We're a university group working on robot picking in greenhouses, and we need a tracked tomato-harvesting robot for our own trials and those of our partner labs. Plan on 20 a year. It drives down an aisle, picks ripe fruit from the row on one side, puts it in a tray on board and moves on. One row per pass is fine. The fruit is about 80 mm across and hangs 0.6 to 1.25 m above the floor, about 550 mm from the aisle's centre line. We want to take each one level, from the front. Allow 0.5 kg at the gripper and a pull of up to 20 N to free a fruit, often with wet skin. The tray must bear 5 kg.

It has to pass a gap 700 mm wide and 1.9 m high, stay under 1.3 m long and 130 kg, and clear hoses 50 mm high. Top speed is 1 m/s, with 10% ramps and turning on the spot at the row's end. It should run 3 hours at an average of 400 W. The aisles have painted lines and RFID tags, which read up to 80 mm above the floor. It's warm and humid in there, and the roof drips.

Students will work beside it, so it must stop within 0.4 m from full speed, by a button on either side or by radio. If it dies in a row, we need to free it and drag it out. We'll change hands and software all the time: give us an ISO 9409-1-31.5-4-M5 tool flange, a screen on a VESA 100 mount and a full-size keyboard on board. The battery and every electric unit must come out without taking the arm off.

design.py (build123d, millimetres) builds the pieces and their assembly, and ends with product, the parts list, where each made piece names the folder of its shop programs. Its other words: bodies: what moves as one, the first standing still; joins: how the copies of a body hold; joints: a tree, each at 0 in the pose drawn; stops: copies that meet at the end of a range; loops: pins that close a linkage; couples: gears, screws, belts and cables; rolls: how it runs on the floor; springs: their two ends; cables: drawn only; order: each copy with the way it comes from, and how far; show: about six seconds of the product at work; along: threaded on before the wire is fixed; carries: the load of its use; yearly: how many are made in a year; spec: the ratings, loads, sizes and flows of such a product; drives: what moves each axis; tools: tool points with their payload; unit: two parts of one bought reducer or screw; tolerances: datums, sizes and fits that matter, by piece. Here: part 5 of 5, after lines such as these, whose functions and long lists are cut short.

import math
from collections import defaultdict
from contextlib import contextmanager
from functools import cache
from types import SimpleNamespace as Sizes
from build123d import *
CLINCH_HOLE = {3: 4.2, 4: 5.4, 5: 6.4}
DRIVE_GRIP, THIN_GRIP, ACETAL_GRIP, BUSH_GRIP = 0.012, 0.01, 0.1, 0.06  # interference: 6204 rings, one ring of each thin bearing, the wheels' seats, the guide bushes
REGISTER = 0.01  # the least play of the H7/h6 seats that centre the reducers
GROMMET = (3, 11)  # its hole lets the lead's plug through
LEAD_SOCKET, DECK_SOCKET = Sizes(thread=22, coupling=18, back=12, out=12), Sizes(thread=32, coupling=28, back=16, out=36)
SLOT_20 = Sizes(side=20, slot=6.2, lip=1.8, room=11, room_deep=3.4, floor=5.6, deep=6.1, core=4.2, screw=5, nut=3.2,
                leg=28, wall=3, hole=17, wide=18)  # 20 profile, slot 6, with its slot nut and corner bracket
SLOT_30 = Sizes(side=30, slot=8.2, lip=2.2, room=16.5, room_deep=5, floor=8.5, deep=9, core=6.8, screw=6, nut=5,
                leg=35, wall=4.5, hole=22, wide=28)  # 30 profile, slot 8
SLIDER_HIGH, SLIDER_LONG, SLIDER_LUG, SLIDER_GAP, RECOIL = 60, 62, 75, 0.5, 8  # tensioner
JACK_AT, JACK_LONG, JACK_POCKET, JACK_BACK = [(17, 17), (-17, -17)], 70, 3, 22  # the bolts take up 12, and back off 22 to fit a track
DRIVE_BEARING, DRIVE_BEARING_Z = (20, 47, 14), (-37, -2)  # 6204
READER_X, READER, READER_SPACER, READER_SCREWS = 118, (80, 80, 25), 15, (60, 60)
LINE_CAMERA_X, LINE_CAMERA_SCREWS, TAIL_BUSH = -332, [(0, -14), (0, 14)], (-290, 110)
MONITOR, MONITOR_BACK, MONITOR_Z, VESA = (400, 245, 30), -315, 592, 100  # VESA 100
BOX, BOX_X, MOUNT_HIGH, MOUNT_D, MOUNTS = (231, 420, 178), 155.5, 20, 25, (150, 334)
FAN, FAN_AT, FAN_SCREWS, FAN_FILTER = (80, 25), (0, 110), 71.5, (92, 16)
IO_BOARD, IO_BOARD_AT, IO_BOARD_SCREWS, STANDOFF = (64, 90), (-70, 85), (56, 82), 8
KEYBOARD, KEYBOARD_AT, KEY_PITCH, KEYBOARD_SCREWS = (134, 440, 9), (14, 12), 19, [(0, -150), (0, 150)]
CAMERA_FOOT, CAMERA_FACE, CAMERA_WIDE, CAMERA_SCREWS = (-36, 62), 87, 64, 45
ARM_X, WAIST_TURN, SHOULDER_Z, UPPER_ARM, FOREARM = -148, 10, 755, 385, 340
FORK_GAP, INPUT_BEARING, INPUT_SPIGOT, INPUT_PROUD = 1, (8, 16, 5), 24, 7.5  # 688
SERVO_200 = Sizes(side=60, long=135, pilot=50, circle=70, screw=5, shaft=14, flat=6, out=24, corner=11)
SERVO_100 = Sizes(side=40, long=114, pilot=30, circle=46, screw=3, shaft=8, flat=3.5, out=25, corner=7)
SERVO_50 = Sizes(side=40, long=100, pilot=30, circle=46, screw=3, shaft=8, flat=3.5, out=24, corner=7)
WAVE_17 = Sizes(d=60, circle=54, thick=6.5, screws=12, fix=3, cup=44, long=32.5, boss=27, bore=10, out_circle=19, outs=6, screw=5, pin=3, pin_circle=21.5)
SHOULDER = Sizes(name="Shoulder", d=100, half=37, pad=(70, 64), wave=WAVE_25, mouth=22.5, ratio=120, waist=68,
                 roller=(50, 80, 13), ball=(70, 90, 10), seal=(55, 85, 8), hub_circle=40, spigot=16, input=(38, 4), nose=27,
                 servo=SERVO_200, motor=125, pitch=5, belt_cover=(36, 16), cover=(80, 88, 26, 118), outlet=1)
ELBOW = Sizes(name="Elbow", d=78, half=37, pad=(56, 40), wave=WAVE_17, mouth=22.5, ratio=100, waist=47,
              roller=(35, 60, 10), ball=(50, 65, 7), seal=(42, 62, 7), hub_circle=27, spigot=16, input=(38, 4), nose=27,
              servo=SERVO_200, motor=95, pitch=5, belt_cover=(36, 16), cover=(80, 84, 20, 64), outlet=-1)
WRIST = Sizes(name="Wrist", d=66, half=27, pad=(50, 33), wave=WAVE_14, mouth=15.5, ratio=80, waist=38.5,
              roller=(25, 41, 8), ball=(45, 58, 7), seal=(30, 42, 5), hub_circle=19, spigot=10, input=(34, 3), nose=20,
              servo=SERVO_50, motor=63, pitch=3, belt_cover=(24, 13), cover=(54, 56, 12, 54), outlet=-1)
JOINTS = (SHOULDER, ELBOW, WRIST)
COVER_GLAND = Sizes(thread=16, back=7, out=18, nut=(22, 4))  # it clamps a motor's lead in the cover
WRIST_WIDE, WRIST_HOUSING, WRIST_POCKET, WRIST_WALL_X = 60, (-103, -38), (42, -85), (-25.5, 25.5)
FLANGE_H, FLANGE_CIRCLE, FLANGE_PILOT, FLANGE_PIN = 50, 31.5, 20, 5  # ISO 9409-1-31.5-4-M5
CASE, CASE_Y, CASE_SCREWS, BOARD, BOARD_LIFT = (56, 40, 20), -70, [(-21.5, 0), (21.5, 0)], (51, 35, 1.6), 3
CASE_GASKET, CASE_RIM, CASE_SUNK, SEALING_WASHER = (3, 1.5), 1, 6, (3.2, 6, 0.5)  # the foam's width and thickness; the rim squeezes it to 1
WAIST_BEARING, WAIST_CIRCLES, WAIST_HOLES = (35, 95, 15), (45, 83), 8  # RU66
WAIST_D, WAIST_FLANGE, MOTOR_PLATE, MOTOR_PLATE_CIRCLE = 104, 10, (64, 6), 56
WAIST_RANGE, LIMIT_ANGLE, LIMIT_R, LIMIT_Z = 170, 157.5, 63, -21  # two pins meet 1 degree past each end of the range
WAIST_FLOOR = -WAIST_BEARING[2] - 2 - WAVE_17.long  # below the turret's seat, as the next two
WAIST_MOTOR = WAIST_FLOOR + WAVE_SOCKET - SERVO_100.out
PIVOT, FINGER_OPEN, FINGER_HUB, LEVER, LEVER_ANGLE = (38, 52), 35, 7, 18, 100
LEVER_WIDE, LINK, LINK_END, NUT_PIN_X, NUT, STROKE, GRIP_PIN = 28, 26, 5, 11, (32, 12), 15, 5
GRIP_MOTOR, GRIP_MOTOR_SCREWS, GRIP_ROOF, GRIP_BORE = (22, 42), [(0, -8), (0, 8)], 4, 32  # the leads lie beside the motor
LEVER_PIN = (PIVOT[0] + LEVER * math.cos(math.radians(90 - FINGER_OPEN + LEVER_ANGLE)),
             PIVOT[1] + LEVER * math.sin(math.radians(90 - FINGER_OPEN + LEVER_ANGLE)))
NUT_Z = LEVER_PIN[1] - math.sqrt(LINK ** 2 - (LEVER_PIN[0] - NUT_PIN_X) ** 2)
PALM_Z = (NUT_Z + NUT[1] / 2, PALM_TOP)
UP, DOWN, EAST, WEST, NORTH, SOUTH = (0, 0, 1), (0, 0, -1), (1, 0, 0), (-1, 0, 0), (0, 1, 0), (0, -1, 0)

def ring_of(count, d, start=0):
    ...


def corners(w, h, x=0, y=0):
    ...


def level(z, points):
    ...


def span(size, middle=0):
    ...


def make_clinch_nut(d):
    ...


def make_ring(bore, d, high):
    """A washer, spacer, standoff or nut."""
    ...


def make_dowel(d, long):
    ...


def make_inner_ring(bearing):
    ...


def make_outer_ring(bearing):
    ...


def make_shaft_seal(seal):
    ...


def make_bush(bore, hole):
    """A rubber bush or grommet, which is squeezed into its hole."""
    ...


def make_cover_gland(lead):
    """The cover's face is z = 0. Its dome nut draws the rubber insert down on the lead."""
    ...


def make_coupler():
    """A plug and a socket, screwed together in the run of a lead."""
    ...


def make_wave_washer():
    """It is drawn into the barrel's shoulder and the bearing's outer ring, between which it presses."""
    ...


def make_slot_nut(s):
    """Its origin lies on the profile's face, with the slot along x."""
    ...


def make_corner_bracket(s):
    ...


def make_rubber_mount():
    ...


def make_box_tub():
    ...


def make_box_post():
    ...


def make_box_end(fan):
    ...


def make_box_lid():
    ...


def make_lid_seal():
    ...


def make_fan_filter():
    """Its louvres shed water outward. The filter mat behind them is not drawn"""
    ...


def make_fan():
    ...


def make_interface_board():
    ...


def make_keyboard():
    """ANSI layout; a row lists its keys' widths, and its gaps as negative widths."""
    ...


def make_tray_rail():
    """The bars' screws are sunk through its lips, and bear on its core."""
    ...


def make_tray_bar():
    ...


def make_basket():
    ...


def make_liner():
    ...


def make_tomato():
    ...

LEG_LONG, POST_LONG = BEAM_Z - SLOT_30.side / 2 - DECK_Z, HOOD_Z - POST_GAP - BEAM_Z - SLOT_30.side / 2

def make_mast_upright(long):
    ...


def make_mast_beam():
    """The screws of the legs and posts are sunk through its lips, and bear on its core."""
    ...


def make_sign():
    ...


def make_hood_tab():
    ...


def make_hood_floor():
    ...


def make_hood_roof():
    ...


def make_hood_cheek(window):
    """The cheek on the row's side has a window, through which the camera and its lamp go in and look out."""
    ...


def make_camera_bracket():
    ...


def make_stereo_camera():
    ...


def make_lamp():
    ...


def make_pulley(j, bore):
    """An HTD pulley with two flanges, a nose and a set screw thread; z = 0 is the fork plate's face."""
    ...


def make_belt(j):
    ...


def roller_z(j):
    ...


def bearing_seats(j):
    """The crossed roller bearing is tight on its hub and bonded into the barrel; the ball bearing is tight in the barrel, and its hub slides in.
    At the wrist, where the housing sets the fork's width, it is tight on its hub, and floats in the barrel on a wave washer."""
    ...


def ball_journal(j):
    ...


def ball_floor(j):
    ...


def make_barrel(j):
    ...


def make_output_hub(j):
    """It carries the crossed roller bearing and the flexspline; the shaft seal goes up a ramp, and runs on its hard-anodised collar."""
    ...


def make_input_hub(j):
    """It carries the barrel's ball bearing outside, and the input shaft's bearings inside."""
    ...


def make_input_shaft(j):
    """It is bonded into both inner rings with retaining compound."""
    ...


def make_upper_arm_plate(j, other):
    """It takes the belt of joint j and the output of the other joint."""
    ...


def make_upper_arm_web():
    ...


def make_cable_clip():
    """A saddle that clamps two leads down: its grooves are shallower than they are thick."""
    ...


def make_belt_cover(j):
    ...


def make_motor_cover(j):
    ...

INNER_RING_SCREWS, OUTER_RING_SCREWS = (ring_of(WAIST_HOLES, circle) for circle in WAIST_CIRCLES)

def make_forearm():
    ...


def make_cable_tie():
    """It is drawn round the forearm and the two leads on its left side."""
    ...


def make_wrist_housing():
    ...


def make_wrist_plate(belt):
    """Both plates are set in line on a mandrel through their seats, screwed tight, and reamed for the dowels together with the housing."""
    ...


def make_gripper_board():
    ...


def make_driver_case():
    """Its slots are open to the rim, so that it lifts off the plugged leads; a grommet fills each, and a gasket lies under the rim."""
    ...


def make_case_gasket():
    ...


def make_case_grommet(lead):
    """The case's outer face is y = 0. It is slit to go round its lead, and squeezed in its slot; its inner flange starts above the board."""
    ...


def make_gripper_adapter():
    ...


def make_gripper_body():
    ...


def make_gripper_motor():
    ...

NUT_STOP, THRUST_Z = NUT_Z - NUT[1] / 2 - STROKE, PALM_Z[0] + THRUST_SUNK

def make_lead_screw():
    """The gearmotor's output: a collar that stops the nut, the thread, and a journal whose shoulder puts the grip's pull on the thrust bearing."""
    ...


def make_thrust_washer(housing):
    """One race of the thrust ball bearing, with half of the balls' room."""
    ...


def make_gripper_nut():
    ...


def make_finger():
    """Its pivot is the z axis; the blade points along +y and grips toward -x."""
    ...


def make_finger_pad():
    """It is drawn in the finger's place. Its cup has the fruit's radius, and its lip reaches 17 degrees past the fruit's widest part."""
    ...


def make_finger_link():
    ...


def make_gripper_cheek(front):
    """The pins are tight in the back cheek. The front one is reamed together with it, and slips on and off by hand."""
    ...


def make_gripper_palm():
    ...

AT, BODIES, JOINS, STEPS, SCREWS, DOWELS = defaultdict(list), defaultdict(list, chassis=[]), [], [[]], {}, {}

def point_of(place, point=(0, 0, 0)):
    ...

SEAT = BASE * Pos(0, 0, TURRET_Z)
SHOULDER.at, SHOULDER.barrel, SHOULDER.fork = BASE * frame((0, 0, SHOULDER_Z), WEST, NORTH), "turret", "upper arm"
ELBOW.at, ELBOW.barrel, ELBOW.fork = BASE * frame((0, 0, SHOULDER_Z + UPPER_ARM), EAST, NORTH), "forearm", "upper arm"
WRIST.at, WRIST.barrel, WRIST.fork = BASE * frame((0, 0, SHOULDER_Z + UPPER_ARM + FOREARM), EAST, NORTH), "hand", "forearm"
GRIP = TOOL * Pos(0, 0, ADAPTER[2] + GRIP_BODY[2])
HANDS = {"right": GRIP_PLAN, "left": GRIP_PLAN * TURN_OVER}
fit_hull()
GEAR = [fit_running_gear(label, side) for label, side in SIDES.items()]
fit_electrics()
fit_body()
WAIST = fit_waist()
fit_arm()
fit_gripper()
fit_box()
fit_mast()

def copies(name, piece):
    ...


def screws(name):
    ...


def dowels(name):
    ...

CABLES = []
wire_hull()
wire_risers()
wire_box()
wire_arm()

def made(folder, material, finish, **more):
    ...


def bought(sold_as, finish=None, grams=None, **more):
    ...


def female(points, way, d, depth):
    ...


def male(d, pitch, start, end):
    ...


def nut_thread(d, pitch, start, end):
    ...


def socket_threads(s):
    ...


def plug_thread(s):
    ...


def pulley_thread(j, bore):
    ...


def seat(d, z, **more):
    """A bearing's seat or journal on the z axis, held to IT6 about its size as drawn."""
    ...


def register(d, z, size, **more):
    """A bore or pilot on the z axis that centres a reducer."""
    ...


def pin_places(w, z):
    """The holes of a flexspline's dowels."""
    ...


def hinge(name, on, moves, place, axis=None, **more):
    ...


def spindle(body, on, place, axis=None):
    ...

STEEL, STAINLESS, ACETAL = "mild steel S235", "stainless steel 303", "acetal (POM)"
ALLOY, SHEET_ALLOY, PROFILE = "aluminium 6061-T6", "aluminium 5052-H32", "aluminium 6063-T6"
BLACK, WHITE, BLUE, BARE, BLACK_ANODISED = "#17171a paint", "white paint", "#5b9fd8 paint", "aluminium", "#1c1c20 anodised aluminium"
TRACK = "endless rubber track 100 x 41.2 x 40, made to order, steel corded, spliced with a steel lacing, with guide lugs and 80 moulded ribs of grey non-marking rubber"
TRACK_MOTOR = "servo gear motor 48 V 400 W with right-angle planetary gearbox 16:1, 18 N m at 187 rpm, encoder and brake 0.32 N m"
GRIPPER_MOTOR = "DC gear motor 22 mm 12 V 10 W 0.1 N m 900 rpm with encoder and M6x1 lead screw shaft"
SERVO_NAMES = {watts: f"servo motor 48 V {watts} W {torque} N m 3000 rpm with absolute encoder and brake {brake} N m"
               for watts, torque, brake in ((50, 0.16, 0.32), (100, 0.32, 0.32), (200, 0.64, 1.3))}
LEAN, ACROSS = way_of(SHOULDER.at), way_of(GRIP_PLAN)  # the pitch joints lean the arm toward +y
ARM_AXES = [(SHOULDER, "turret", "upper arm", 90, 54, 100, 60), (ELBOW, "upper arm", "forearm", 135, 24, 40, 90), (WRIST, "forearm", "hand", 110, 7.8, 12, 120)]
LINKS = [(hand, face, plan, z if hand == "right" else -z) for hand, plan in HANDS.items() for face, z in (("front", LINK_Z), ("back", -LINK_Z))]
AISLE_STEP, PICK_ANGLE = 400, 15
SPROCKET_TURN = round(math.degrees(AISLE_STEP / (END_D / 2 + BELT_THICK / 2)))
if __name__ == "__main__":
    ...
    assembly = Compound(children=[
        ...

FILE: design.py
        *copies("Elbow ball bearing outer ring", make_outer_ring(ELBOW.ball)),  # Elbow ball bearing outer ring
        *copies("Elbow seal", make_shaft_seal(ELBOW.seal)),  # Elbow seal
        *copies("Elbow pulley", make_pulley(ELBOW, INPUT_BEARING[0])),  # Elbow pulley
        *copies("Elbow motor pulley", make_pulley(ELBOW, ELBOW.servo.shaft)),  # Elbow motor pulley
        *copies("Elbow belt", make_belt(ELBOW)),  # Elbow belt
        *copies("Elbow belt cover", make_belt_cover(ELBOW)),  # Elbow belt cover
        *copies("Elbow motor cover", make_motor_cover(ELBOW)),  # Elbow motor cover
        *copies("Wrist barrel", make_barrel(WRIST)),  # Wrist barrel
        *copies("Wrist output hub", make_output_hub(WRIST)),  # Wrist output hub
        *copies("Wrist input hub", make_input_hub(WRIST)),  # Wrist input hub
        *copies("Wrist crossed roller bearing inner ring", make_inner_ring(WRIST.roller)),  # Wrist crossed roller bearing inner ring
        *copies("Wrist ball bearing inner ring", make_inner_ring(WRIST.ball)),  # Wrist ball bearing inner ring
        *copies("Wrist crossed roller bearing outer ring", make_outer_ring(WRIST.roller)),  # Wrist crossed roller bearing outer ring
        *copies("Wrist ball bearing outer ring", make_outer_ring(WRIST.ball)),  # Wrist ball bearing outer ring
        *copies("Wrist seal", make_shaft_seal(WRIST.seal)),  # Wrist seal
        *copies("Wrist pulley", make_pulley(WRIST, INPUT_BEARING[0])),  # Wrist pulley
        *copies("Wrist motor pulley", make_pulley(WRIST, WRIST.servo.shaft)),  # Wrist motor pulley
        *copies("Wrist belt", make_belt(WRIST)),  # Wrist belt
        *copies("Wrist belt cover", make_belt_cover(WRIST)),  # Wrist belt cover
        *copies("Wrist motor cover", make_motor_cover(WRIST)),  # Wrist motor cover
        *copies("Wave washer", make_wave_washer()),  # Wave washer
        *copies("Motor gland", make_cover_gland(8)),  # Motor gland
        *copies("Wrist gland", make_cover_gland(5)),  # Wrist gland
        *copies("Gland nut", make_ring(COVER_GLAND.thread, *COVER_GLAND.nut)),  # Gland nut
        *copies("Input shaft", make_input_shaft(ELBOW)),  # Input shaft
        *copies("Wrist input shaft", make_input_shaft(WRIST)),  # Wrist input shaft
        *copies("Left arm plate", make_upper_arm_plate(SHOULDER, ELBOW)),  # Left arm plate
        *copies("Right arm plate", make_upper_arm_plate(ELBOW, SHOULDER)),  # Right arm plate
        *copies("Upper arm web", make_upper_arm_web()),  # Upper arm web
        *copies("Cable clip", make_cable_clip()),  # Cable clip
        *copies("Cable tie", make_cable_tie()),  # Cable tie
        *copies("Forearm", make_forearm()),  # Forearm
        *copies("Wrist housing", make_wrist_housing()),  # Wrist housing
        *copies("Wrist output plate", make_wrist_plate(belt=False)),  # Wrist output plate
        *copies("Wrist belt plate", make_wrist_plate(belt=True)),  # Wrist belt plate
        *copies("Board spacer", make_ring(3.2, 6, BOARD_LIFT)),  # Board spacer
        *copies("Gripper board", make_gripper_board()),  # Gripper board
        *copies("Driver case", make_driver_case()),  # Driver case
        *copies("Case gasket", make_case_gasket()),  # Case gasket
        *copies("Case grommet", make_case_grommet(3)),  # Case grommet
        *copies("Supply grommet", make_case_grommet(5)),  # Supply grommet
        *copies("Sealing washer", make_ring(*SEALING_WASHER)),  # Sealing washer
        *copies("Motor coupler", make_coupler()),  # Motor coupler
        *copies("Encoder coupler", make_coupler()),  # Encoder coupler
        *copies("Flange pin", make_dowel(FLANGE_PIN, 12)),  # Flange pin
        *copies("Gripper adapter", make_gripper_adapter()),  # Gripper adapter
        *copies("Gripper body", make_gripper_body()),  # Gripper body
        *copies("Gripper motor", make_gripper_motor()),  # Gripper motor
        *copies("Lead screw", make_lead_screw()),  # Lead screw
        *copies("Thrust bearing shaft washer", make_thrust_washer(housing=False)),  # Thrust bearing shaft washer
        *copies("Thrust bearing housing washer", make_thrust_washer(housing=True)),  # Thrust bearing housing washer
        *copies("Grommet", make_bush(*GROMMET)),  # Grommet
        *copies("Gripper nut", make_gripper_nut()),  # Gripper nut
        *copies("Gripper palm", make_gripper_palm()),  # Gripper palm
        *copies("Finger", make_finger()),  # Finger
        *copies("Finger pad", make_finger_pad()),  # Finger pad
        *copies("Finger link", make_finger_link()),  # Finger link
        *copies("Gripper cheek", make_gripper_cheek(front=False)),  # Gripper cheek
        *copies("Front cheek", make_gripper_cheek(front=True)),  # Front cheek
        *copies("Link pin", make_dowel(GRIP_PIN, 35)),  # Link pin
        *copies("Pivot pin", make_dowel(GRIP_PIN, 45)),  # Pivot pin
        *copies("Mast beam", make_mast_beam()),  # Mast beam
        *copies("Mast leg", make_mast_upright(LEG_LONG)),  # Mast leg
        *copies("Mast post", make_mast_upright(POST_LONG)),  # Mast post
        *copies("Corner bracket 20", make_corner_bracket(SLOT_20)),  # Corner bracket 20
        *copies("Slot nut M5", make_slot_nut(SLOT_20)),  # Slot nut M5
        *copies("Corner bracket 30", make_corner_bracket(SLOT_30)),  # Corner bracket 30
        *copies("Slot nut M6", make_slot_nut(SLOT_30)),  # Slot nut M6
        *copies("Sign", make_sign()),  # Sign
        *copies("Hood tab", make_hood_tab()),  # Hood tab
        *copies("Hood floor", make_hood_floor()),  # Hood floor
        *copies("Hood roof", make_hood_roof()),  # Hood roof
        *copies("Hood cheek", make_hood_cheek(window=False)),  # Hood cheek
        *copies("Open hood cheek", make_hood_cheek(window=True)),  # Open hood cheek
        *copies("Camera bracket", make_camera_bracket()),  # Camera bracket
        *copies("Stereo camera", make_stereo_camera()),  # Stereo camera
        *copies("Lamp", make_lamp()),  # Lamp
        *copies("Rubber mount", make_rubber_mount()),  # Rubber mount
        *copies("Box tub", make_box_tub()),  # Box tub
        *copies("Box front", make_box_end(fan=False)),  # Box front
        *copies("Box back", make_box_end(fan=True)),  # Box back
        *copies("Box lid", make_box_lid()),  # Box lid
        *copies("Box post", make_box_post()),  # Box post
        *copies("Tray rail", make_tray_rail()),  # Tray rail
        *copies("Tray bar", make_tray_bar()),  # Tray bar
        *copies("Standoff", make_ring(3, CLINCH_HOLE[3], STANDOFF)),  # Standoff
        *copies("Lid seal", make_lid_seal()),  # Lid seal
        *copies("Clinch nut M4", make_clinch_nut(4)),  # Clinch nut M4
        *copies("Clinch nut M5", make_clinch_nut(5)),  # Clinch nut M5
        *copies("Interface board", make_interface_board()),  # Interface board
        *copies("Fan", make_fan()),  # Fan
        *copies("Fan filter", make_fan_filter()),  # Fan filter
        *copies("Keyboard", make_keyboard()),  # Keyboard
        *copies("Basket", make_basket()),  # Basket
        *copies("Basket liner", make_liner()),  # Basket liner
        *copies("Tomato", make_tomato()),  # Tomato
        *dowels("Dowel 3x8"),  # Dowel 3x8
        *dowels("Dowel 4x8"),  # Dowel 4x8
        *dowels("Dowel 4x14"),  # Dowel 4x14
        *dowels("Dowel 6x35"),  # Dowel 6x35
        *dowels("Dowel 8x32"),  # Dowel 8x32
        *dowels("Dowel 8x40"),  # Dowel 8x40
        *screws("Button screw M3x8 with thread lock"),  # Button screw M3x8 with thread lock
        *screws("Button screw M3x16 with thread lock"),  # Button screw M3x16 with thread lock
        *screws("Button screw M4x8 with thread lock"),  # Button screw M4x8 with thread lock
        *screws("Button screw M4x12 with thread lock"),  # Button screw M4x12 with thread lock
        *screws("Button screw M4x16 with thread lock"),  # Button screw M4x16 with thread lock
        *screws("Button screw M4x16 with nylon patch"),  # Button screw M4x16 with nylon patch
        *screws("Button screw M5x6 with thread lock"),  # Button screw M5x6 with thread lock
        *screws("Button screw M5x8 with thread lock"),  # Button screw M5x8 with thread lock
        *screws("Button screw M5x10 with thread lock"),  # Button screw M5x10 with thread lock
        *screws("Button screw M5x12 with thread lock"),  # Button screw M5x12 with thread lock
        *screws("Button screw M5x16 with thread lock"),  # Button screw M5x16 with thread lock
        *screws("Button screw M5x25 with thread lock"),  # Button screw M5x25 with thread lock
        *screws("Button screw M6x10 with thread lock"),  # Button screw M6x10 with thread lock
        *screws("Button screw M6x12 with thread lock"),  # Button screw M6x12 with thread lock
        *screws("Button screw M8x14 with thread lock"),  # Button screw M8x14 with thread lock
        *screws("Cap screw M3x8 with thread lock"),  # Cap screw M3x8 with thread lock
        *screws("Cap screw M3x10 with thread lock"),  # Cap screw M3x10 with thread lock
        *screws("Cap screw M3x12 with thread lock"),  # Cap screw M3x12 with thread lock
        *screws("Cap screw M3x14 with thread lock"),  # Cap screw M3x14 with thread lock
        *screws("Cap screw M3x20 with thread lock"),  # Cap screw M3x20 with thread lock
        *screws("Cap screw M4x16 with thread lock"),  # Cap screw M4x16 with thread lock
        *screws("Cap screw M4x20 with thread lock"),  # Cap screw M4x20 with thread lock
        *screws("Cap screw M5x10 with thread lock"),  # Cap screw M5x10 with thread lock
        *screws("Cap screw M5x12 with thread lock"),  # Cap screw M5x12 with thread lock
        *screws("Cap screw M5x16 with thread lock"),  # Cap screw M5x16 with thread lock
        *screws("Cap screw M6x16 with thread lock"),  # Cap screw M6x16 with thread lock
        *screws("Cap screw M6x20 with thread lock"),  # Cap screw M6x20 with thread lock
        *screws("Cap screw M6x25 with thread lock"),  # Cap screw M6x25 with thread lock
        *screws("Cap screw M6x80 with thread lock"),  # Cap screw M6x80 with thread lock
        *screws("Cap screw M8x12 with thread lock"),  # Cap screw M8x12 with thread lock
        *screws("Cap screw M8x16 with thread lock"),  # Cap screw M8x16 with thread lock
        *screws("Cap screw M8x20 with thread lock"),  # Cap screw M8x20 with thread lock
        *screws("Cap screw M8x35 with thread lock"),  # Cap screw M8x35 with thread lock
        *screws("Countersunk screw M3x25 with thread lock"),  # Countersunk screw M3x25 with thread lock
        *screws("Countersunk screw M5x16 with thread lock"),  # Countersunk screw M5x16 with thread lock
        *screws("Countersunk screw M8x20 with thread lock"),  # Countersunk screw M8x20 with thread lock
        *screws("Countersunk screw M10x30 with thread lock"),  # Countersunk screw M10x30 with thread lock
        *screws("Set screw M3x4 with thread lock"),  # Set screw M3x4 with thread lock
        *screws("Set screw M4x6 with thread lock"),  # Set screw M4x6 with thread lock
    ])

product = {
    "name": "Tracked greenhouse tomato picking robot",
    "yearly": 20,
    "pieces": {
        "Hull shell": made("hull_shell", STEEL, BLACK),
        "Hull side": made("hull_side", STEEL, BLACK),
        "End wall": made("end_wall", STEEL, BLACK),
        "Front wall": made("front_wall", STEEL, BLACK),
        "Tow bar": made("tow_bar", STEEL, BLACK),
        "Tube plug": bought("push-in end plug for a 19 mm bore", "black rubber", 3, material="rubber EPDM"),
        "Sponson": made("sponson", STEEL, BLACK),
        "Deck lug": made("deck_lug", STEEL, BLACK),
        "Battery strap": made("battery_strap", STEEL, BLACK),
        "Belly plate": made("belly_plate", SHEET_ALLOY, BLACK),
        "Belly gasket": made("belly_gasket", "foam", "black rubber"),
        "Battery cradle": made("battery_cradle", SHEET_ALLOY, BLACK),
        "Strap pad": bought("self-adhesive EPDM foam strip 30 x 10", "black rubber", material="foam"),
        "Shelf": made("shelf", SHEET_ALLOY, BARE),
        "Fuse shelf": made("fuse_shelf", STEEL, BLACK),
        "Reader spacer": made("reader_spacer", ACETAL, "black plastic"),
        "Landmark reader": bought("RFID landmark reader 134.2 kHz 12 V 2 W RS485", "black plastic", 220, threads=female(level(0, corners(*READER_SCREWS)), DOWN, 5, 12)),
        "Battery": bought("LiFePO4 battery 48 V 30 Ah with BMS protection and thermistor", "dark blue plastic", 13000),
        "Track driver": bought("servo driver 48 V 10 A, 25 A peak, CAN, quick-stop input, brake output with release input", "dark grey paint", 230),
        "Safety relay": bought("two-channel safety relay 24 V 3 W, four instant and two 0.8 s off-delayed 6 A safety contacts", "yellow plastic", 280),
        "Radio stop": bought("radio stop receiver 868 MHz 24 V 2 W, two channels, antenna socket", "grey plastic", 120),
        "Converter": bought("DC-DC converter 48 V in, 12 to 24 V out, 150 W", "aluminium", 340),
        "Contactor": bought("DC contactor 48 V 100 A, 24 V coil with suppressor", "black plastic", 300),
        "Fuse holder": bought("fuse holder with 40 A 58 V fuse", "black plastic", 70),
        "Branch fuse holder": bought("fuse holder with 10 A 58 V fuse", "black plastic", 70),
        "Charge fuse holder": bought("fuse holder with 10 A 58 V fuse", "black plastic", 70),
        "Precharge module": bought("precharge module 48 V with 47 ohm resistor, relay and delayed 24 V coil output", "black plastic", 90),
        "Fuse block": bought("fuse block with return bar and four 15 A 58 V blade fuses", "black plastic", 110),
        "Computer": bought("fanless vision computer 24 V 45 W, USB 3, CAN, RS485", "dark grey paint", 1300),
        "Servo drive": bought("servo drive 48 V 7 A, 20 A peak, CAN, STO, brake output with release input", "dark grey paint", 280),
        "Standby battery": bought("LiFePO4 standby battery 24 V 1.1 Ah with charger, BMS protection, thermistor and 3 A fuse", "dark blue plastic", 380),
        "Drive housing": made("drive_housing", ALLOY, BLACK_ANODISED),
        "Drive shaft": made("drive_shaft", STAINLESS, "stainless steel"),
        "Bearing spacer": made("bearing_spacer", STAINLESS, "stainless steel"),
        "Shaft washer": made("shaft_washer", "brass C360", "bronze"),
        "Key": bought("parallel key DIN 6885 A 6x6x40", "steel"),
        "Track motor": bought(TRACK_MOTOR, "dark grey paint", 3300),
        "Track motor output": bought(TRACK_MOTOR, "steel", 200),
        "Sprocket": made("sprocket", ALLOY, BLACK_ANODISED),
        "Sprocket flange": made("sprocket_flange", ALLOY, BLACK_ANODISED),
        "Inner track plate": made("inner_track_plate", ALLOY, BLACK_ANODISED),
        "Outer track plate": made("outer_track_plate", ALLOY, BLACK_ANODISED),
        "Plate spacer": made("plate_spacer", ALLOY, BLACK_ANODISED),
        "Stub axle": made("stub_axle", STAINLESS, "stainless steel"),
        "Idler slider": made("idler_slider", STEEL, "blackened steel"),
        "Tension spring": made("tension_spring", "spring steel", "blackened steel"),
        "Abutment": made("abutment", ALLOY, BLACK_ANODISED),
        "Guide rod": made("guide_rod", ALLOY, "#55575a anodised aluminium"),
        "Guide block": made("guide_block", ALLOY, BLACK_ANODISED),
        "Guide bush": bought("dry-running polymer plain bearing 3/4 x 7/8 x 1 inch", "dark grey plastic", material=ACETAL),
        "Spring washer": bought("ISO7089 M20"),
        "Jack bolt": bought(f"ISO4017 M8x{JACK_LONG}", "stainless steel"),
        "Lock nut": bought("ISO4032 M8", "stainless steel"),
        "Road wheel": made("road_wheel", ACETAL, "black plastic"),
        "Idler": made("idler", ACETAL, "black plastic"),
        "Hub cap": made("hub_cap", ACETAL, "black plastic"),
        "Axle washer": bought("large washer ISO 7093 M6", "stainless steel"),
        "Wheel bearing inner ring": bought("ball bearing 6202 2RS 15x35x11", "steel", 15),
        "Wheel bearing outer ring": bought("ball bearing 6202 2RS 15x35x11", "steel", 30),
        "Drive bearing inner ring": bought("ball bearing 6204 2RS 20x47x14", "steel", 35),
        "Drive bearing outer ring": bought("ball bearing 6204 2RS 20x47x14", "steel", 71),
        "Input bearing inner ring": bought("BEARING 688"),
        "Input bearing outer ring": bought("BEARING 688"),
        "Track": bought(TRACK, "black rubber", 1900, material="rubber NR"),
        "Track cleat": bought(TRACK, "#b9b9b4 rubber", 6, material="rubber NR"),
        "Track lacing": bought(TRACK, "stainless steel", 13),
        "Deck": made("deck", SHEET_ALLOY, BLACK),
        "Hatch cover": made("hatch_cover", SHEET_ALLOY, BLACK),
        "Hatch gasket": made("hatch_gasket", "foam", "black rubber"),
        "Service cover": made("service_cover", SHEET_ALLOY, BLACK),
        "Service gasket": made("service_gasket", "foam", "black rubber"),
        "Near skirt": made("near_skirt", SHEET_ALLOY, BLACK),
        "Far skirt": made("far_skirt", SHEET_ALLOY, BLACK),
        "Skirt bracket": made("skirt_bracket", ALLOY, BARE),
        "Sonar": bought("ultrasonic sensor M22 12 V RS485, 0.1 to 1 m", "black plastic", 25, threads=male(22, 1, 0, -12)),
        "Stop button": bought("emergency stop button 22 mm, two NC contacts, 24 V", "red plastic", 45, threads=male(22, 1, 0, -12)),
        "Reset button": bought("lit push button 22 mm 24 V", "blue plastic", 30, threads=male(22, 1, 0, -12)),
        "Isolator": bought("battery isolator switch 22 mm 48 V 63 A", "red plastic", 70, threads=male(22, 1, 0, -12)),
        "Charging socket": bought("charging socket 22 mm 58 V 10 A with cap, and two interlock contacts that the plug opens", "black plastic", 35, threads=male(22, 1, 0, -12)),
        "Antenna": bought("puck antenna 868 MHz, M22 through-hole mount with seal and coaxial lead", "black plastic", 70, threads=male(22, 1, 0, -12)),
        "Brake selector": bought("rotary selector switch 22 mm 24 V 2 A, off and five ways", "black plastic", 40, threads=male(22, 1, 0, -12)),
        "Brake button": bought("hold-to-run push button 22 mm 24 V 2 A with guard collar", "yellow plastic", 30, threads=male(22, 1, 0, -12)),
        "Legend plate": bought("self-adhesive blank legend plate 38 x 8", "white plastic", material="ABS"),
        "Panel nut": bought("panel nut M22x1", "black plastic", 2, threads=nut_thread(22, 1, 0, 3)),
        "Cable bush": bought("push-in cable bush 32 mm", "black rubber", 3, material="rubber EPDM"),
        "Power socket": bought("round panel socket M32x1, IP67, two 50 A and 24 small contacts, 63 V", "black plastic", 55, threads=socket_threads(DECK_SOCKET)),
        "Signal socket": bought("round shielded panel socket M32x1, IP67, 37 contacts, 3 A", "black plastic", 50, threads=socket_threads(DECK_SOCKET)),
        "Socket nut": bought("panel nut M32x1", "black plastic", 3, threads=nut_thread(DECK_SOCKET.thread, 1, 0, 4)),
        "Power plug": bought("round screw-locked plug, IP67, two 50 A and 24 small contacts, 63 V, with cable clamp", "black plastic", 55, threads=plug_thread(DECK_SOCKET)),
        "Signal plug": bought("round shielded screw-locked plug, IP67, 37 contacts, 3 A, with cable clamp", "black plastic", 50, threads=plug_thread(DECK_SOCKET)),
        "Lead socket": bought("round panel socket M22x1, IP67, with a keyed servo, power, USB or video insert", "black plastic", 12, threads=socket_threads(LEAD_SOCKET)),
        "Lead plug": bought("round screw-locked plug, IP67, with a keyed power, USB or video insert and cable clamp", "black plastic", 16, threads=plug_thread(LEAD_SOCKET)),
        "Angled plug": bought("angled round screw-locked plug, IP67, with a keyed 63 V 20 A hybrid insert and cable clamp", "black plastic", 24, threads=plug_thread(LEAD_SOCKET)),
        "Line camera": bought("line camera 320 x 240, USB 5 V", "black plastic", 70, threads=female(level(0, LINE_CAMERA_SCREWS), DOWN, 4, 9)),
        "Monitor": bought("monitor 17.3 inch 12 V 15 W, VESA 100", "black plastic", 2200, threads=female(level(0, corners(VESA, VESA)), UP, 4, 10)),
        "Monitor stand": made("monitor_stand", STEEL, BLACK),
        "Pedestal ring": made("pedestal_ring", STEEL, BLACK),
        "Pedestal tube": made("pedestal_tube", STEEL, BLACK),
        "Waist housing": made("waist_housing", ALLOY, BLACK_ANODISED),
        "Waist motor plate": made("waist_motor_plate", ALLOY, BLACK_ANODISED),
        "Waist buffer": bought("rubber sleeve 8x12x12, 90 Shore A", "black rubber", 1, material="rubber NBR"),
        "Turret": made("turret", ALLOY, BLACK_ANODISED),
        "Waist bearing inner ring": bought("sealed crossed roller bearing RU66 35x95x15", "steel", 200, threads=female(level(0, INNER_RING_SCREWS), DOWN, 4, WAIST_BEARING[2])),
        "Waist bearing outer ring": bought("sealed crossed roller bearing RU66 35x95x15", "steel", 420),
        "Waist motor": bought(SERVO_NAMES[100], "black paint", 620, threads=female(level(0, ring_of(4, SERVO_100.circle, 45)), DOWN, SERVO_100.screw, 12)),
        "Waist motor shaft": bought(SERVO_NAMES[100], "steel", 30, threads=female([(0, 0, SERVO_100.out)], DOWN, 4, 9)),
        "Waist circular spline": bought("strain wave reducer set, size 17, 100:1, waist", "steel", 62),
        "Waist flexspline": bought("strain wave reducer set, size 17, 100:1, waist", "steel", 25),
        "Waist wave generator": bought("strain wave reducer set, size 17, 100:1, waist", "steel", 50),
        "Shoulder motor": bought(SERVO_NAMES[200], "black paint", 1250, threads=female(level(0, ring_of(4, SERVO_200.circle, 45)), DOWN, SERVO_200.screw, 12)),
        "Shoulder motor shaft": bought(SERVO_NAMES[200], "steel", 80, threads=female([(0, 0, SERVO_200.out)], DOWN, 4, 9)),
        "Shoulder circular spline": bought("strain wave reducer set, size 25, 120:1, shoulder", "steel", 190),
        "Shoulder flexspline": bought("strain wave reducer set, size 25, 120:1, shoulder", "steel", 80),
        "Shoulder wave generator": bought("strain wave reducer set, size 25, 120:1, shoulder", "steel", 160),
        "Elbow motor": bought(SERVO_NAMES[200], "black paint", 1250, threads=female(level(0, ring_of(4, SERVO_200.circle, 45)), DOWN, SERVO_200.screw, 12)),
        "Elbow motor shaft": bought(SERVO_NAMES[200], "steel", 80, threads=female([(0, 0, SERVO_200.out)], DOWN, 4, 9)),
        "Elbow circular spline": bought("strain wave reducer set, size 17, 100:1, high-torque type, elbow", "steel", 62),
        "Elbow flexspline": bought("strain wave reducer set, size 17, 100:1, high-torque type, elbow", "steel", 25),
        "Elbow wave generator": bought("strain wave reducer set, size 17, 100:1, high-torque type, elbow", "steel", 50),
        "Wrist motor": bought(SERVO_NAMES[50], "black paint", 470, threads=female(level(0, ring_of(4, SERVO_50.circle, 45)), DOWN, SERVO_50.screw, 12)),

        "Wrist motor shaft": bought(SERVO_NAMES[50], "steel", 30, threads=female([(0, 0, SERVO_50.out)], DOWN, 4, 9)),
        "Wrist circular spline": bought("strain wave reducer set, size 14, 80:1, wrist", "steel", 41),
        "Wrist flexspline": bought("strain wave reducer set, size 14, 80:1, wrist", "steel", 15),
        "Wrist wave generator": bought("strain wave reducer set, size 14, 80:1, wrist", "steel", 30),
        "Shoulder barrel": made("shoulder_barrel", ALLOY, BARE),
        "Shoulder output hub": made("shoulder_output_hub", ALLOY, BARE),
        "Shoulder input hub": made("shoulder_input_hub", ALLOY, BARE),
        "Shoulder crossed roller bearing inner ring": bought("crossed roller bearing CRBH 5013 A, 50x80x13, C2", "steel", 100),
        "Shoulder ball bearing inner ring": bought("ball bearing 6814 2RS 70x90x10", "steel", 45),
        "Shoulder crossed roller bearing outer ring": bought("crossed roller bearing CRBH 5013 A, 50x80x13, C2", "steel", 190),
        "Shoulder ball bearing outer ring": bought("ball bearing 6814 2RS 70x90x10", "steel", 90),
        "Shoulder seal": bought("radial shaft seal 55x85x8 NBR", "black rubber", 24, material="rubber NBR"),
        "Shoulder pulley": bought("timing pulley HTD 5M 20 teeth, bore 8", "aluminium", 24, threads=pulley_thread(SHOULDER, INPUT_BEARING[0])),
        "Shoulder motor pulley": bought("timing pulley HTD 5M 20 teeth, bore 14", "aluminium", 21, threads=pulley_thread(SHOULDER, SHOULDER.servo.shaft)),
        "Shoulder belt": bought("toothed belt HTD 350-5M-9, 5 mm pitch", "black rubber", 12, material="rubber CR"),
        "Shoulder belt cover": made("shoulder_belt_cover", "PA12", "white plastic"),
        "Shoulder motor cover": made("shoulder_motor_cover", "PA12", "white plastic"),
        "Elbow barrel": made("elbow_barrel", ALLOY, BARE),
        "Elbow output hub": made("elbow_output_hub", ALLOY, BARE),
        "Elbow input hub": made("elbow_input_hub", ALLOY, BARE),
        "Elbow crossed roller bearing inner ring": bought("crossed roller bearing CRBH 3510 A, 35x60x10, C2", "steel", 45),
        "Elbow ball bearing inner ring": bought("ball bearing 6810 2RS 50x65x7", "steel", 17),
        "Elbow crossed roller bearing outer ring": bought("crossed roller bearing CRBH 3510 A, 35x60x10, C2", "steel", 85),
        "Elbow ball bearing outer ring": bought("ball bearing 6810 2RS 50x65x7", "steel", 35),
        "Elbow seal": bought("radial shaft seal 42x62x7 NBR", "black rubber", 12, material="rubber NBR"),
        "Elbow pulley": bought("timing pulley HTD 5M 20 teeth, bore 8", "aluminium", 24, threads=pulley_thread(ELBOW, INPUT_BEARING[0])),
        "Elbow motor pulley": bought("timing pulley HTD 5M 20 teeth, bore 14", "aluminium", 21, threads=pulley_thread(ELBOW, ELBOW.servo.shaft)),
        "Elbow belt": bought("toothed belt HTD 290-5M-9, 5 mm pitch", "black rubber", 12, material="rubber CR"),
        "Elbow belt cover": made("elbow_belt_cover", "PA12", "white plastic"),
        "Elbow motor cover": made("elbow_motor_cover", "PA12", "white plastic"),
        "Wrist barrel": made("wrist_barrel", ALLOY, BARE),
        "Wrist output hub": made("wrist_output_hub", ALLOY, BARE),
        "Wrist input hub": made("wrist_input_hub", ALLOY, BARE),
        "Wrist crossed roller bearing inner ring": bought("crossed roller bearing CRBH 258 A, 25x41x8, C2", "steel", 17),
        "Wrist ball bearing inner ring": bought("ball bearing 6809 2RS 45x58x7", "steel", 13),
        "Wrist crossed roller bearing outer ring": bought("crossed roller bearing CRBH 258 A, 25x41x8, C2", "steel", 33),
        "Wrist ball bearing outer ring": bought("ball bearing 6809 2RS 45x58x7", "steel", 27),
        "Wrist seal": bought("radial shaft seal 30x42x5 NBR", "black rubber", 4, material="rubber NBR"),
        "Wrist pulley": bought("timing pulley HTD 3M 20 teeth, bore 8", "aluminium", 8, threads=pulley_thread(WRIST, INPUT_BEARING[0])),
        "Wrist motor pulley": bought("timing pulley HTD 3M 20 teeth, bore 8", "aluminium", 8, threads=pulley_thread(WRIST, WRIST.servo.shaft)),
        "Wrist belt": bought("toothed belt HTD 186-3M-9, 3 mm pitch", "black rubber", 5, material="rubber CR"),
        "Wrist belt cover": made("wrist_belt_cover", "PA12", "white plastic"),
        "Wrist motor cover": made("wrist_motor_cover", "PA12", "white plastic"),
        "Wave washer": bought("bearing preload wave washer 51x57.5x0.5, four waves, 2.5 free, 60 N at 1.5 mm", "stainless steel", 2, material="stainless spring steel 301", flexible=True),
        **{name: bought(f"split cable gland M16x1.5 with strain relief, for a lead of {d} mm", "black plastic", 6, threads=male(COVER_GLAND.thread, 1.5, 0, -COVER_GLAND.back))
           for name, d in (("Motor gland", 8), ("Wrist gland", 5))},
        "Gland nut": bought("gland lock nut M16x1.5", "black plastic", 1, threads=nut_thread(COVER_GLAND.thread, 1.5, 0, COVER_GLAND.nut[1])),
        "Input shaft": made("input_shaft", STAINLESS, "stainless steel"),
        "Wrist input shaft": made("wrist_input_shaft", STAINLESS, "stainless steel"),
        "Left arm plate": made("left_arm_plate", ALLOY, BLACK_ANODISED),
        "Right arm plate": made("right_arm_plate", ALLOY, BLACK_ANODISED),
        "Upper arm web": made("upper_arm_web", SHEET_ALLOY, BLACK_ANODISED),
        "Cable clip": bought("screw-down cable saddle 40 x 10 for a 5 and an 8 mm lead", "black plastic", material="PA6"),
        "Cable tie": bought("cable tie 3.6 x 200", "black plastic", material="PA6"),
        "Forearm": made("forearm", ALLOY, BLACK_ANODISED),
        "Wrist housing": made("wrist_housing", ALLOY, BARE),
        "Wrist output plate": made("wrist_output_plate", ALLOY, BARE),
        "Wrist belt plate": made("wrist_belt_plate", ALLOY, BLACK_ANODISED),
        "Board spacer": bought("nylon spacer 3.2x6x3", "white plastic", material="PA6"),
        "Gripper board": made("gripper_board", "FR4", "green plastic"),
        "Driver case": made("driver_case", "PA12", "black plastic"),
        "Case gasket": made("case_gasket", "foam", "black rubber"),
        "Case grommet": bought("slit slide-in grommet for an 8 mm slot and a 3 mm lead", "black rubber", 0.5, material="rubber EPDM"),
        "Supply grommet": bought("slit slide-in grommet for an 8 mm slot and a 5 mm lead", "black rubber", 0.5, material="rubber EPDM"),
        "Sealing washer": bought("nylon sealing washer 3.2x6x0.5", "white plastic", material="PA6"),
        "Motor coupler": bought("in-line screw coupler 8 mm, IP67, two poles, 3 A", "white plastic", 4),
        "Encoder coupler": bought("in-line screw coupler 8 mm, IP67, four poles", "black plastic", 4),
        "Flange pin": bought("ISO2338 5x12"),
        "Gripper adapter": made("gripper_adapter", ALLOY, BARE),
        "Gripper body": made("gripper_body", ALLOY, BARE),
        "Gripper motor": bought(GRIPPER_MOTOR, "steel", 75, threads=female(level(0, GRIP_MOTOR_SCREWS), DOWN, 3, 6)),
        "Lead screw": bought(GRIPPER_MOTOR, "steel", 15, threads=male(6, 1, NUT_STOP, THRUST_Z)),
        "Thrust bearing shaft washer": bought("thrust ball bearing F4-9M 4x9x4", "steel", 0.6),
        "Thrust bearing housing washer": bought("thrust ball bearing F4-9M 4x9x4", "steel", 0.6),
        "Grommet": bought("slit push-in grommet 11 mm for a 3 mm lead", "black rubber", 1, material="rubber EPDM"),
        "Gripper nut": made("gripper_nut", "phosphor bronze", "bronze"),
        "Gripper palm": made("gripper_palm", ACETAL, "grey plastic"),
        "Finger": made("finger", ALLOY, BARE),
        "Finger pad": made("finger_pad", "silicone", "dark grey rubber"),
        "Finger link": made("finger_link", "brass C260", "brass"),
        "Gripper cheek": made("gripper_cheek", ALLOY, "#a9a9ab anodised aluminium"),
        "Front cheek": made("front_cheek", ALLOY, "#a9a9ab anodised aluminium"),
        "Link pin": bought("ISO2338 5x35"),
        "Pivot pin": bought("ISO2338 5x45"),
        "Mast beam": made("mast_beam", PROFILE, BARE),
        "Mast leg": made("mast_leg", PROFILE, BARE),
        "Mast post": made("mast_post", PROFILE, BARE),
        "Corner bracket 20": bought("die-cast corner bracket for 20 profile", "aluminium", 8, material="aluminium A380"),
        "Slot nut M5": bought("T-slot nut M5 for 20 profile", "zinc steel", 2, threads=female([(0, 0, -SLOT_20.lip)], DOWN, 5, SLOT_20.nut)),
        "Corner bracket 30": bought("die-cast corner bracket for 30 profile", "aluminium", 22, material="aluminium A380"),
        "Slot nut M6": bought("T-slot nut M6 for 30 profile", "zinc steel", 6, threads=female([(0, 0, -SLOT_30.lip)], DOWN, 6, SLOT_30.nut)),
        "Sign": made("sign", SHEET_ALLOY, WHITE),
        "Hood tab": made("hood_tab", SHEET_ALLOY, BLUE),
        "Hood floor": made("hood_floor", SHEET_ALLOY, BLUE),
        "Hood roof": made("hood_roof", SHEET_ALLOY, BLUE),
        "Hood cheek": made("hood_cheek", SHEET_ALLOY, BLUE),
        "Open hood cheek": made("open_hood_cheek", SHEET_ALLOY, BLUE),
        "Camera bracket": made("camera_bracket", SHEET_ALLOY, BLACK_ANODISED),
        "Stereo camera": bought("stereo camera 1920 x 1080, 87 x 58 degrees, USB 3, 5 V 3 W", "black plastic", 170, threads=female([(x, 0, 0) for x in span(CAMERA_SCREWS)], UP, 4, 9)),
        "Lamp": bought("LED bar lamp 12 V 6 W", "white plastic", 80, threads=female([(x, 0, 0) for x in span(CAMERA_SCREWS)], UP, 4, 9)),
        "Rubber mount": bought("rubber-metal mount 25 x 20, M6 stud and M6 thread", "black rubber", 25, threads=male(6, 1, 0, -6) + female([(0, 0, MOUNT_HIGH)], DOWN, 6, 10)),
        "Box tub": made("box_tub", "steel DC01", WHITE),
        "Box front": made("box_front", "steel DC01", WHITE),
        "Box back": made("box_back", "steel DC01", WHITE),
        "Box lid": made("box_lid", "steel DC01", WHITE),
        "Box post": made("box_post", PROFILE, BARE),
        "Tray rail": made("tray_rail", PROFILE, BARE),
        "Tray bar": made("tray_bar", PROFILE, BARE),
        "Standoff": bought("STANDOFF M3x8"),
        "Lid seal": bought("self-adhesive EPDM foam strip 6 x 11", "black rubber", material="foam"),
        "Clinch nut M4": bought("CLINCH M4"),
        "Clinch nut M5": bought("CLINCH M5"),
        "Interface board": made("interface_board", "FR4", "green plastic"),
        "Fan": bought("fan 80 x 25, 12 V 2 W", "black plastic", 80, threads=female(level(0, corners(FAN_SCREWS, FAN_SCREWS)), UP, 4, FAN[1])),
        "Fan filter": bought("louvred filter grille with mat for an 80 mm fan, IP54", "light grey plastic", 45, material="ABS"),
        "Keyboard": bought("USB keyboard 440 mm with two threaded inserts", "black plastic", 480, threads=female(level(0, KEYBOARD_SCREWS), UP, 4, 8)),
        "Basket": made("basket", SHEET_ALLOY, BARE),
        "Basket liner": made("basket_liner", "silicone", "white plastic"),
        "Tomato": bought("tomato", "#d8232a plastic", 200, prop=True),
        **{name: bought(size, None if size.startswith("ISO4762") else "stainless steel") for name, size in SCREWS.items()},
        **{name: bought("ISO2338 {}x{}".format(*size)) for name, size in DOWELS.items()},
    },
    "bodies": dict(BODIES),
    "joins": JOINS,
    "joints": [
        *[hinge(f"{g.label} track", "chassis", f"{g.label} sprocket", g.drive, NORTH) for g in GEAR],
        *[{"name": f"{g.label} recoil", "type": "slide", "on": "chassis", "moves": f"{g.label} idler slider", "at": point_of(g.slide), "axis": EAST,
           "range": [0, RECOIL]} for g in GEAR],
        *[spindle(body, on, place, NORTH) for g in GEAR for body, (_, place, on) in g.wheels.items()],
        # The ranges are each joint's own; the controller keeps the arm out of the mast, sign, hoods, monitor and box.
        hinge("waist", "chassis", "turret", SEAT, range=[-WAIST_RANGE - WAIST_TURN, WAIST_RANGE - WAIST_TURN]),
        spindle("waist rotor", "chassis", SEAT),
        *[hinge(j.name.lower(), on, moves, j.at, LEAN, range=[-limit, limit]) for j, on, moves, limit, *_ in ARM_AXES],
        *[spindle(f"{j.name.lower()} input", j.fork, j.at, LEAN) for j in JOINTS],
        *[spindle(f"{j.name.lower()} rotor", j.fork, j.at * Pos(0, -j.motor), LEAN) for j in JOINTS],
        {"name": "grip", "type": "slide", "on": "hand", "moves": "gripper nut", "at": point_of(GRIP, (0, 0, NUT_Z)), "axis": DOWN, "range": [0, STROKE]},
        spindle("lead screw", "hand", GRIP),
        *[hinge(f"{hand} finger", "hand", f"{hand} finger", plan * Pos(*PIVOT)) for hand, plan in HANDS.items()],
        *[spindle(f"{hand} {face} link", "gripper nut", plan * Pos(NUT_PIN_X, NUT_Z, z)) for hand, face, plan, z in LINKS],
    ],
    "loops": [{"between": [f"{hand} {face} link", f"{hand} finger"], "at": point_of(plan, (*LEVER_PIN, z)), "axis": ACROSS} for hand, face, plan, z in LINKS],
    "stops": [
        *[{"joint": f"{g.label} recoil", "at": at, "between": g.tensioner.stop} for g in GEAR for at in (0, RECOIL)],
        {"joint": "grip", "at": 0, "between": ["Gripper nut-1", "Gripper palm-1"]},
        {"joint": "grip", "at": STROKE, "between": ["Gripper nut-1", "Lead screw-1"]},
    ],
    "springs": [{"copy": g.tensioner.spring, "from": [f"{g.label} idler slider", g.tensioner.ends[0]], "to": ["chassis", g.tensioner.ends[1]]} for g in GEAR],
    "couples": [
        *[{"follows": body, "drive": f"{g.label} track", "between": [wheel, g.sprocket], "belt": g.track} for g in GEAR for body, (wheel, *_) in g.wheels.items()],
        {"follows": "waist rotor", "drive": "waist", "ratio": -100, "between": [WAIST.wave, WAIST.cup], "unit": True},
        *[{"follows": f"{j.name.lower()} input", "drive": j.name.lower(), "ratio": -(j.ratio + 1) if j is SHOULDER else j.ratio + 1,
           "between": [j.generator, j.output], "unit": True} for j in JOINTS],
        *[{"follows": f"{j.name.lower()} rotor", "drive": f"{j.name.lower()} input", "between": j.pulleys[::-1], "belt": j.belt} for j in JOINTS],
        {"follows": "lead screw", "drive": "grip", "ratio": 360, "between": ["Lead screw-1", "Gripper nut-1"]},
    ],
    "drives": [
        *[{"joint": f"{g.label} track", "by": g.motor, "rated": 18, "peak": 45, "speed": 1120, "brake": True} for g in GEAR],
        {"joint": "waist", "by": WAIST.motor, "rated": 22, "peak": 40, "speed": 60, "brake": True},
        *[{"joint": j.name.lower(), "by": j.servo_parts, "rated": rated, "peak": peak, "speed": speed, "brake": True} for j, *_, rated, peak, speed in ARM_AXES],
        {"joint": "grip", "by": ["Gripper motor-1", "Lead screw-1"], "rated": 130, "peak": 200, "speed": 15},
    ],
    "tools": [{"on": "Gripper palm-1", "at": point_of(GRIP, (0, 0, PALM_Z[1])), "payload_kg": 0.5}],
    "rolls": {"along": EAST, "wheels": []},
    "carries": [{"on": ["Basket-1"], "newtons": 50}],
    # 48 V: 30 Ah pack, 40 A fuse, isolator, two contactors in series. All leads on that fuse are single cores of 6 mm2. It feeds two track
    #   drivers (25 A peak) and the box's fuse block, which gives each of the four servo drives (20 A peak) a 15 A fuse and a 2 x 1.5 mm2 lead.
    #   The first contactor closes at once; the precharge module fills the drives' capacitors at 1 A, and then closes the second.
    #   Each track motor has a 4 x 1.5 mm2 lead with a brake pair, and an encoder lead. Waist, shoulder, elbow and wrist each have one hybrid
    #   cable from their drive, with the phases, the brake and the encoder. All drivers share a CAN line with the computer.
    #   The charging socket goes to the pack's own port through a 10 A fuse; the charger gives 6 A. Another 10 A fuse, behind the isolator, feeds
    #   both converters. These leads are 1.5 mm2. All that runs between hull and box passes the power or the signal connector in the deck.
    # 24 V, 6 A: converter 1; it feeds the computer, the standby battery's charger, the safety relay and the radio stop, whose antenna stands on the deck.
    #   Both stop buttons, the radio stop, the charging socket's interlock contacts and the reset button go to the safety relay.
    #   Its instant contacts open the servo drives' STO inputs (looped on in their CAN leads), the stop loop that feeds the gripper, both track
    #   drivers' quick-stop inputs and an input of the computer. The tracks ramp down at 2 m/s2, in 0.52 s and 0.27 m from top speed; the delayed
    #   contacts then drop the first contactor and the precharge module with the second (stop category 1). The rear lifts at 3.6 m/s2 at the least;
    #   if the supply fails at speed, the tracks' brakes alone give 195 N, or 1.7 m/s2, and rolling drag may add 1.
    # 24 V, 1.1 Ah: the standby battery, through the brake button and the selector, to the release input of one servo drive or of both track drivers.
    #   It works with the pack flat or the isolator off, and only while the button is held; a drive without power shorts its phases, so a joint sinks slowly.
    # 12 V, 5 A: converter 2, to the interface board, which switches both lamps and the fan, feeds the monitor, and gives 12 V and RS485 to four sonars,
    #   the landmark reader and, through its own 2 A fuse and the stop loop, the gripper board. That drives the gripper's motor (limited to 1.4 A,
    #   or 200 N) and reads its encoder.
    # 5 V, 3 A: the computer's USB ports, for both stereo cameras, both line cameras and the keyboard.
    "cables": CABLES,
    "order": STEPS[0],
    "show": [
        {"move": {"roll": AISLE_STEP, "near track": SPROCKET_TURN, "far track": SPROCKET_TURN}, "seconds": 1.4},
        {"move": {"waist": -PICK_ANGLE - WAIST_TURN, "shoulder": 32, "elbow": 45, "wrist": 13}, "seconds": 1.3},
        {"move": {"grip": 7.5}, "seconds": 0.6},
        {"move": {"shoulder": 12, "elbow": 70, "wrist": 40}, "seconds": 0.8},
        {"move": {"waist": -90 - WAIST_TURN, "shoulder": 53, "elbow": 60, "wrist": 62}, "seconds": 1.6},
        {"move": {"grip": 0}, "seconds": 0.5},
        {"move": {"waist": 0, "shoulder": 0, "elbow": 0, "wrist": 0}, "seconds": 1.6},
    ],
    "tolerances": {
        **{f"{j.name} barrel": {"general": "ISO 2768-mK", "datums": [[j.wave.d / 2 - 1, 0, j.mouth - j.wave.thick], [j.wave.d / 2, 0, j.mouth - 1]], "features": [
            {"at": [j.wave.d / 2, 0, j.mouth - 1], "size": "H7"},
            *[seat(d, z, position=0.02) for d, z in zip(bearing_seats(j), (roller_z(j) + 2, j.half - 2))],
            *[{"at": [d / 2 - 0.5, 0, z], "place": 0.05} for d, z in zip(bearing_seats(j), (roller_z(j) + j.roller[2], ball_floor(j))) if j is WRIST]]}
           for j in JOINTS},
        **{f"{j.name} output hub": {"datums": [[j.seal[0] / 2 - 1, 0, roller_z(j)], [j.roller[0] / 2, 0, roller_z(j) + 2]], "features": [
            seat(j.roller[0] + THIN_GRIP, roller_z(j) + 2), register(j.wave.bore - REGISTER, j.mouth - j.wave.long + 1, "h6"),
            {"at": [j.seal[0] / 2, 0, roller_z(j) - 1.5], "size": "h11", "ra": 0.4},  # the seal's land, to DIN 3760
            {"at": [j.spigot / 2 + 1, 0, -j.half - FORK_GAP], "place": 0.05}, *pin_places(j.wave, j.mouth - j.wave.long - 2)]} for j in JOINTS},
        "Wrist housing": {"datums": [[0, WRIST_POCKET[1] - 9, -WRIST.half - FORK_GAP]], "features": [{"at": [0, WRIST_POCKET[1] - 9, WRIST.half + FORK_GAP], "place": 0.05}]},
        **{f"{j.name} input hub": {"features": [seat(ball_journal(j), j.half - 2)]} for j in JOINTS},
        "Waist housing": {"datums": [[WAIST_BEARING[1] / 2 - 2, 0, -WAIST_BEARING[2]], [WAIST_BEARING[1] / 2, 0, 2 - WAIST_BEARING[2]]], "features": [
            {"at": [WAIST_BEARING[1] / 2, 0, 2 - WAIST_BEARING[2]], "size": "H7"}, register(WAVE_17.d, WAIST_FLOOR + 1, "H7"), register(MOTOR_PLATE[0], WAIST_MOTOR + 3, "H7")]},
        "Waist motor plate": {"datums": [[MOTOR_PLATE[0] / 2 - 2, 0, MOTOR_PLATE[1]], [MOTOR_PLATE[0] / 2, 0, 3]], "features": [
            {"at": [MOTOR_PLATE[0] / 2, 0, 3], "size": "h6"}, register(SERVO_100.pilot, 2, "H7")]},
        "Turret": {"datums": [[26, 5, 0], [WAIST_BEARING[0] / 2, 0, -5]], "features": [
            {"at": [WAIST_BEARING[0] / 2, 0, -5], "size": "h6"}, register(WAVE_17.bore - REGISTER, WAIST_FLOOR + WAVE_17.long - 1, "h6"),
            *pin_places(WAVE_17, WAIST_FLOOR + WAVE_17.long + 2)]},
        "Drive housing": {"features": [seat(DRIVE_BEARING[1] - DRIVE_GRIP, z + 7) for z in DRIVE_BEARING_Z]},
        "Drive shaft": {"features": [seat(DRIVE_BEARING[0] + DRIVE_GRIP, 0)]},
        "together": [["Shoulder output hub", "Right arm plate"], ["Elbow output hub", "Left arm plate"], ["Wrist housing", "Wrist output plate"],
                     ["Wrist housing", "Wrist belt plate"], ["Gripper cheek", "Front cheek"]],
    },
    "spec": {"grams": 100000, "volts": 48, "watts": 400, "run_hours": 3, "mates": [["Monitor stand-1", "VESA 100"]]},
}
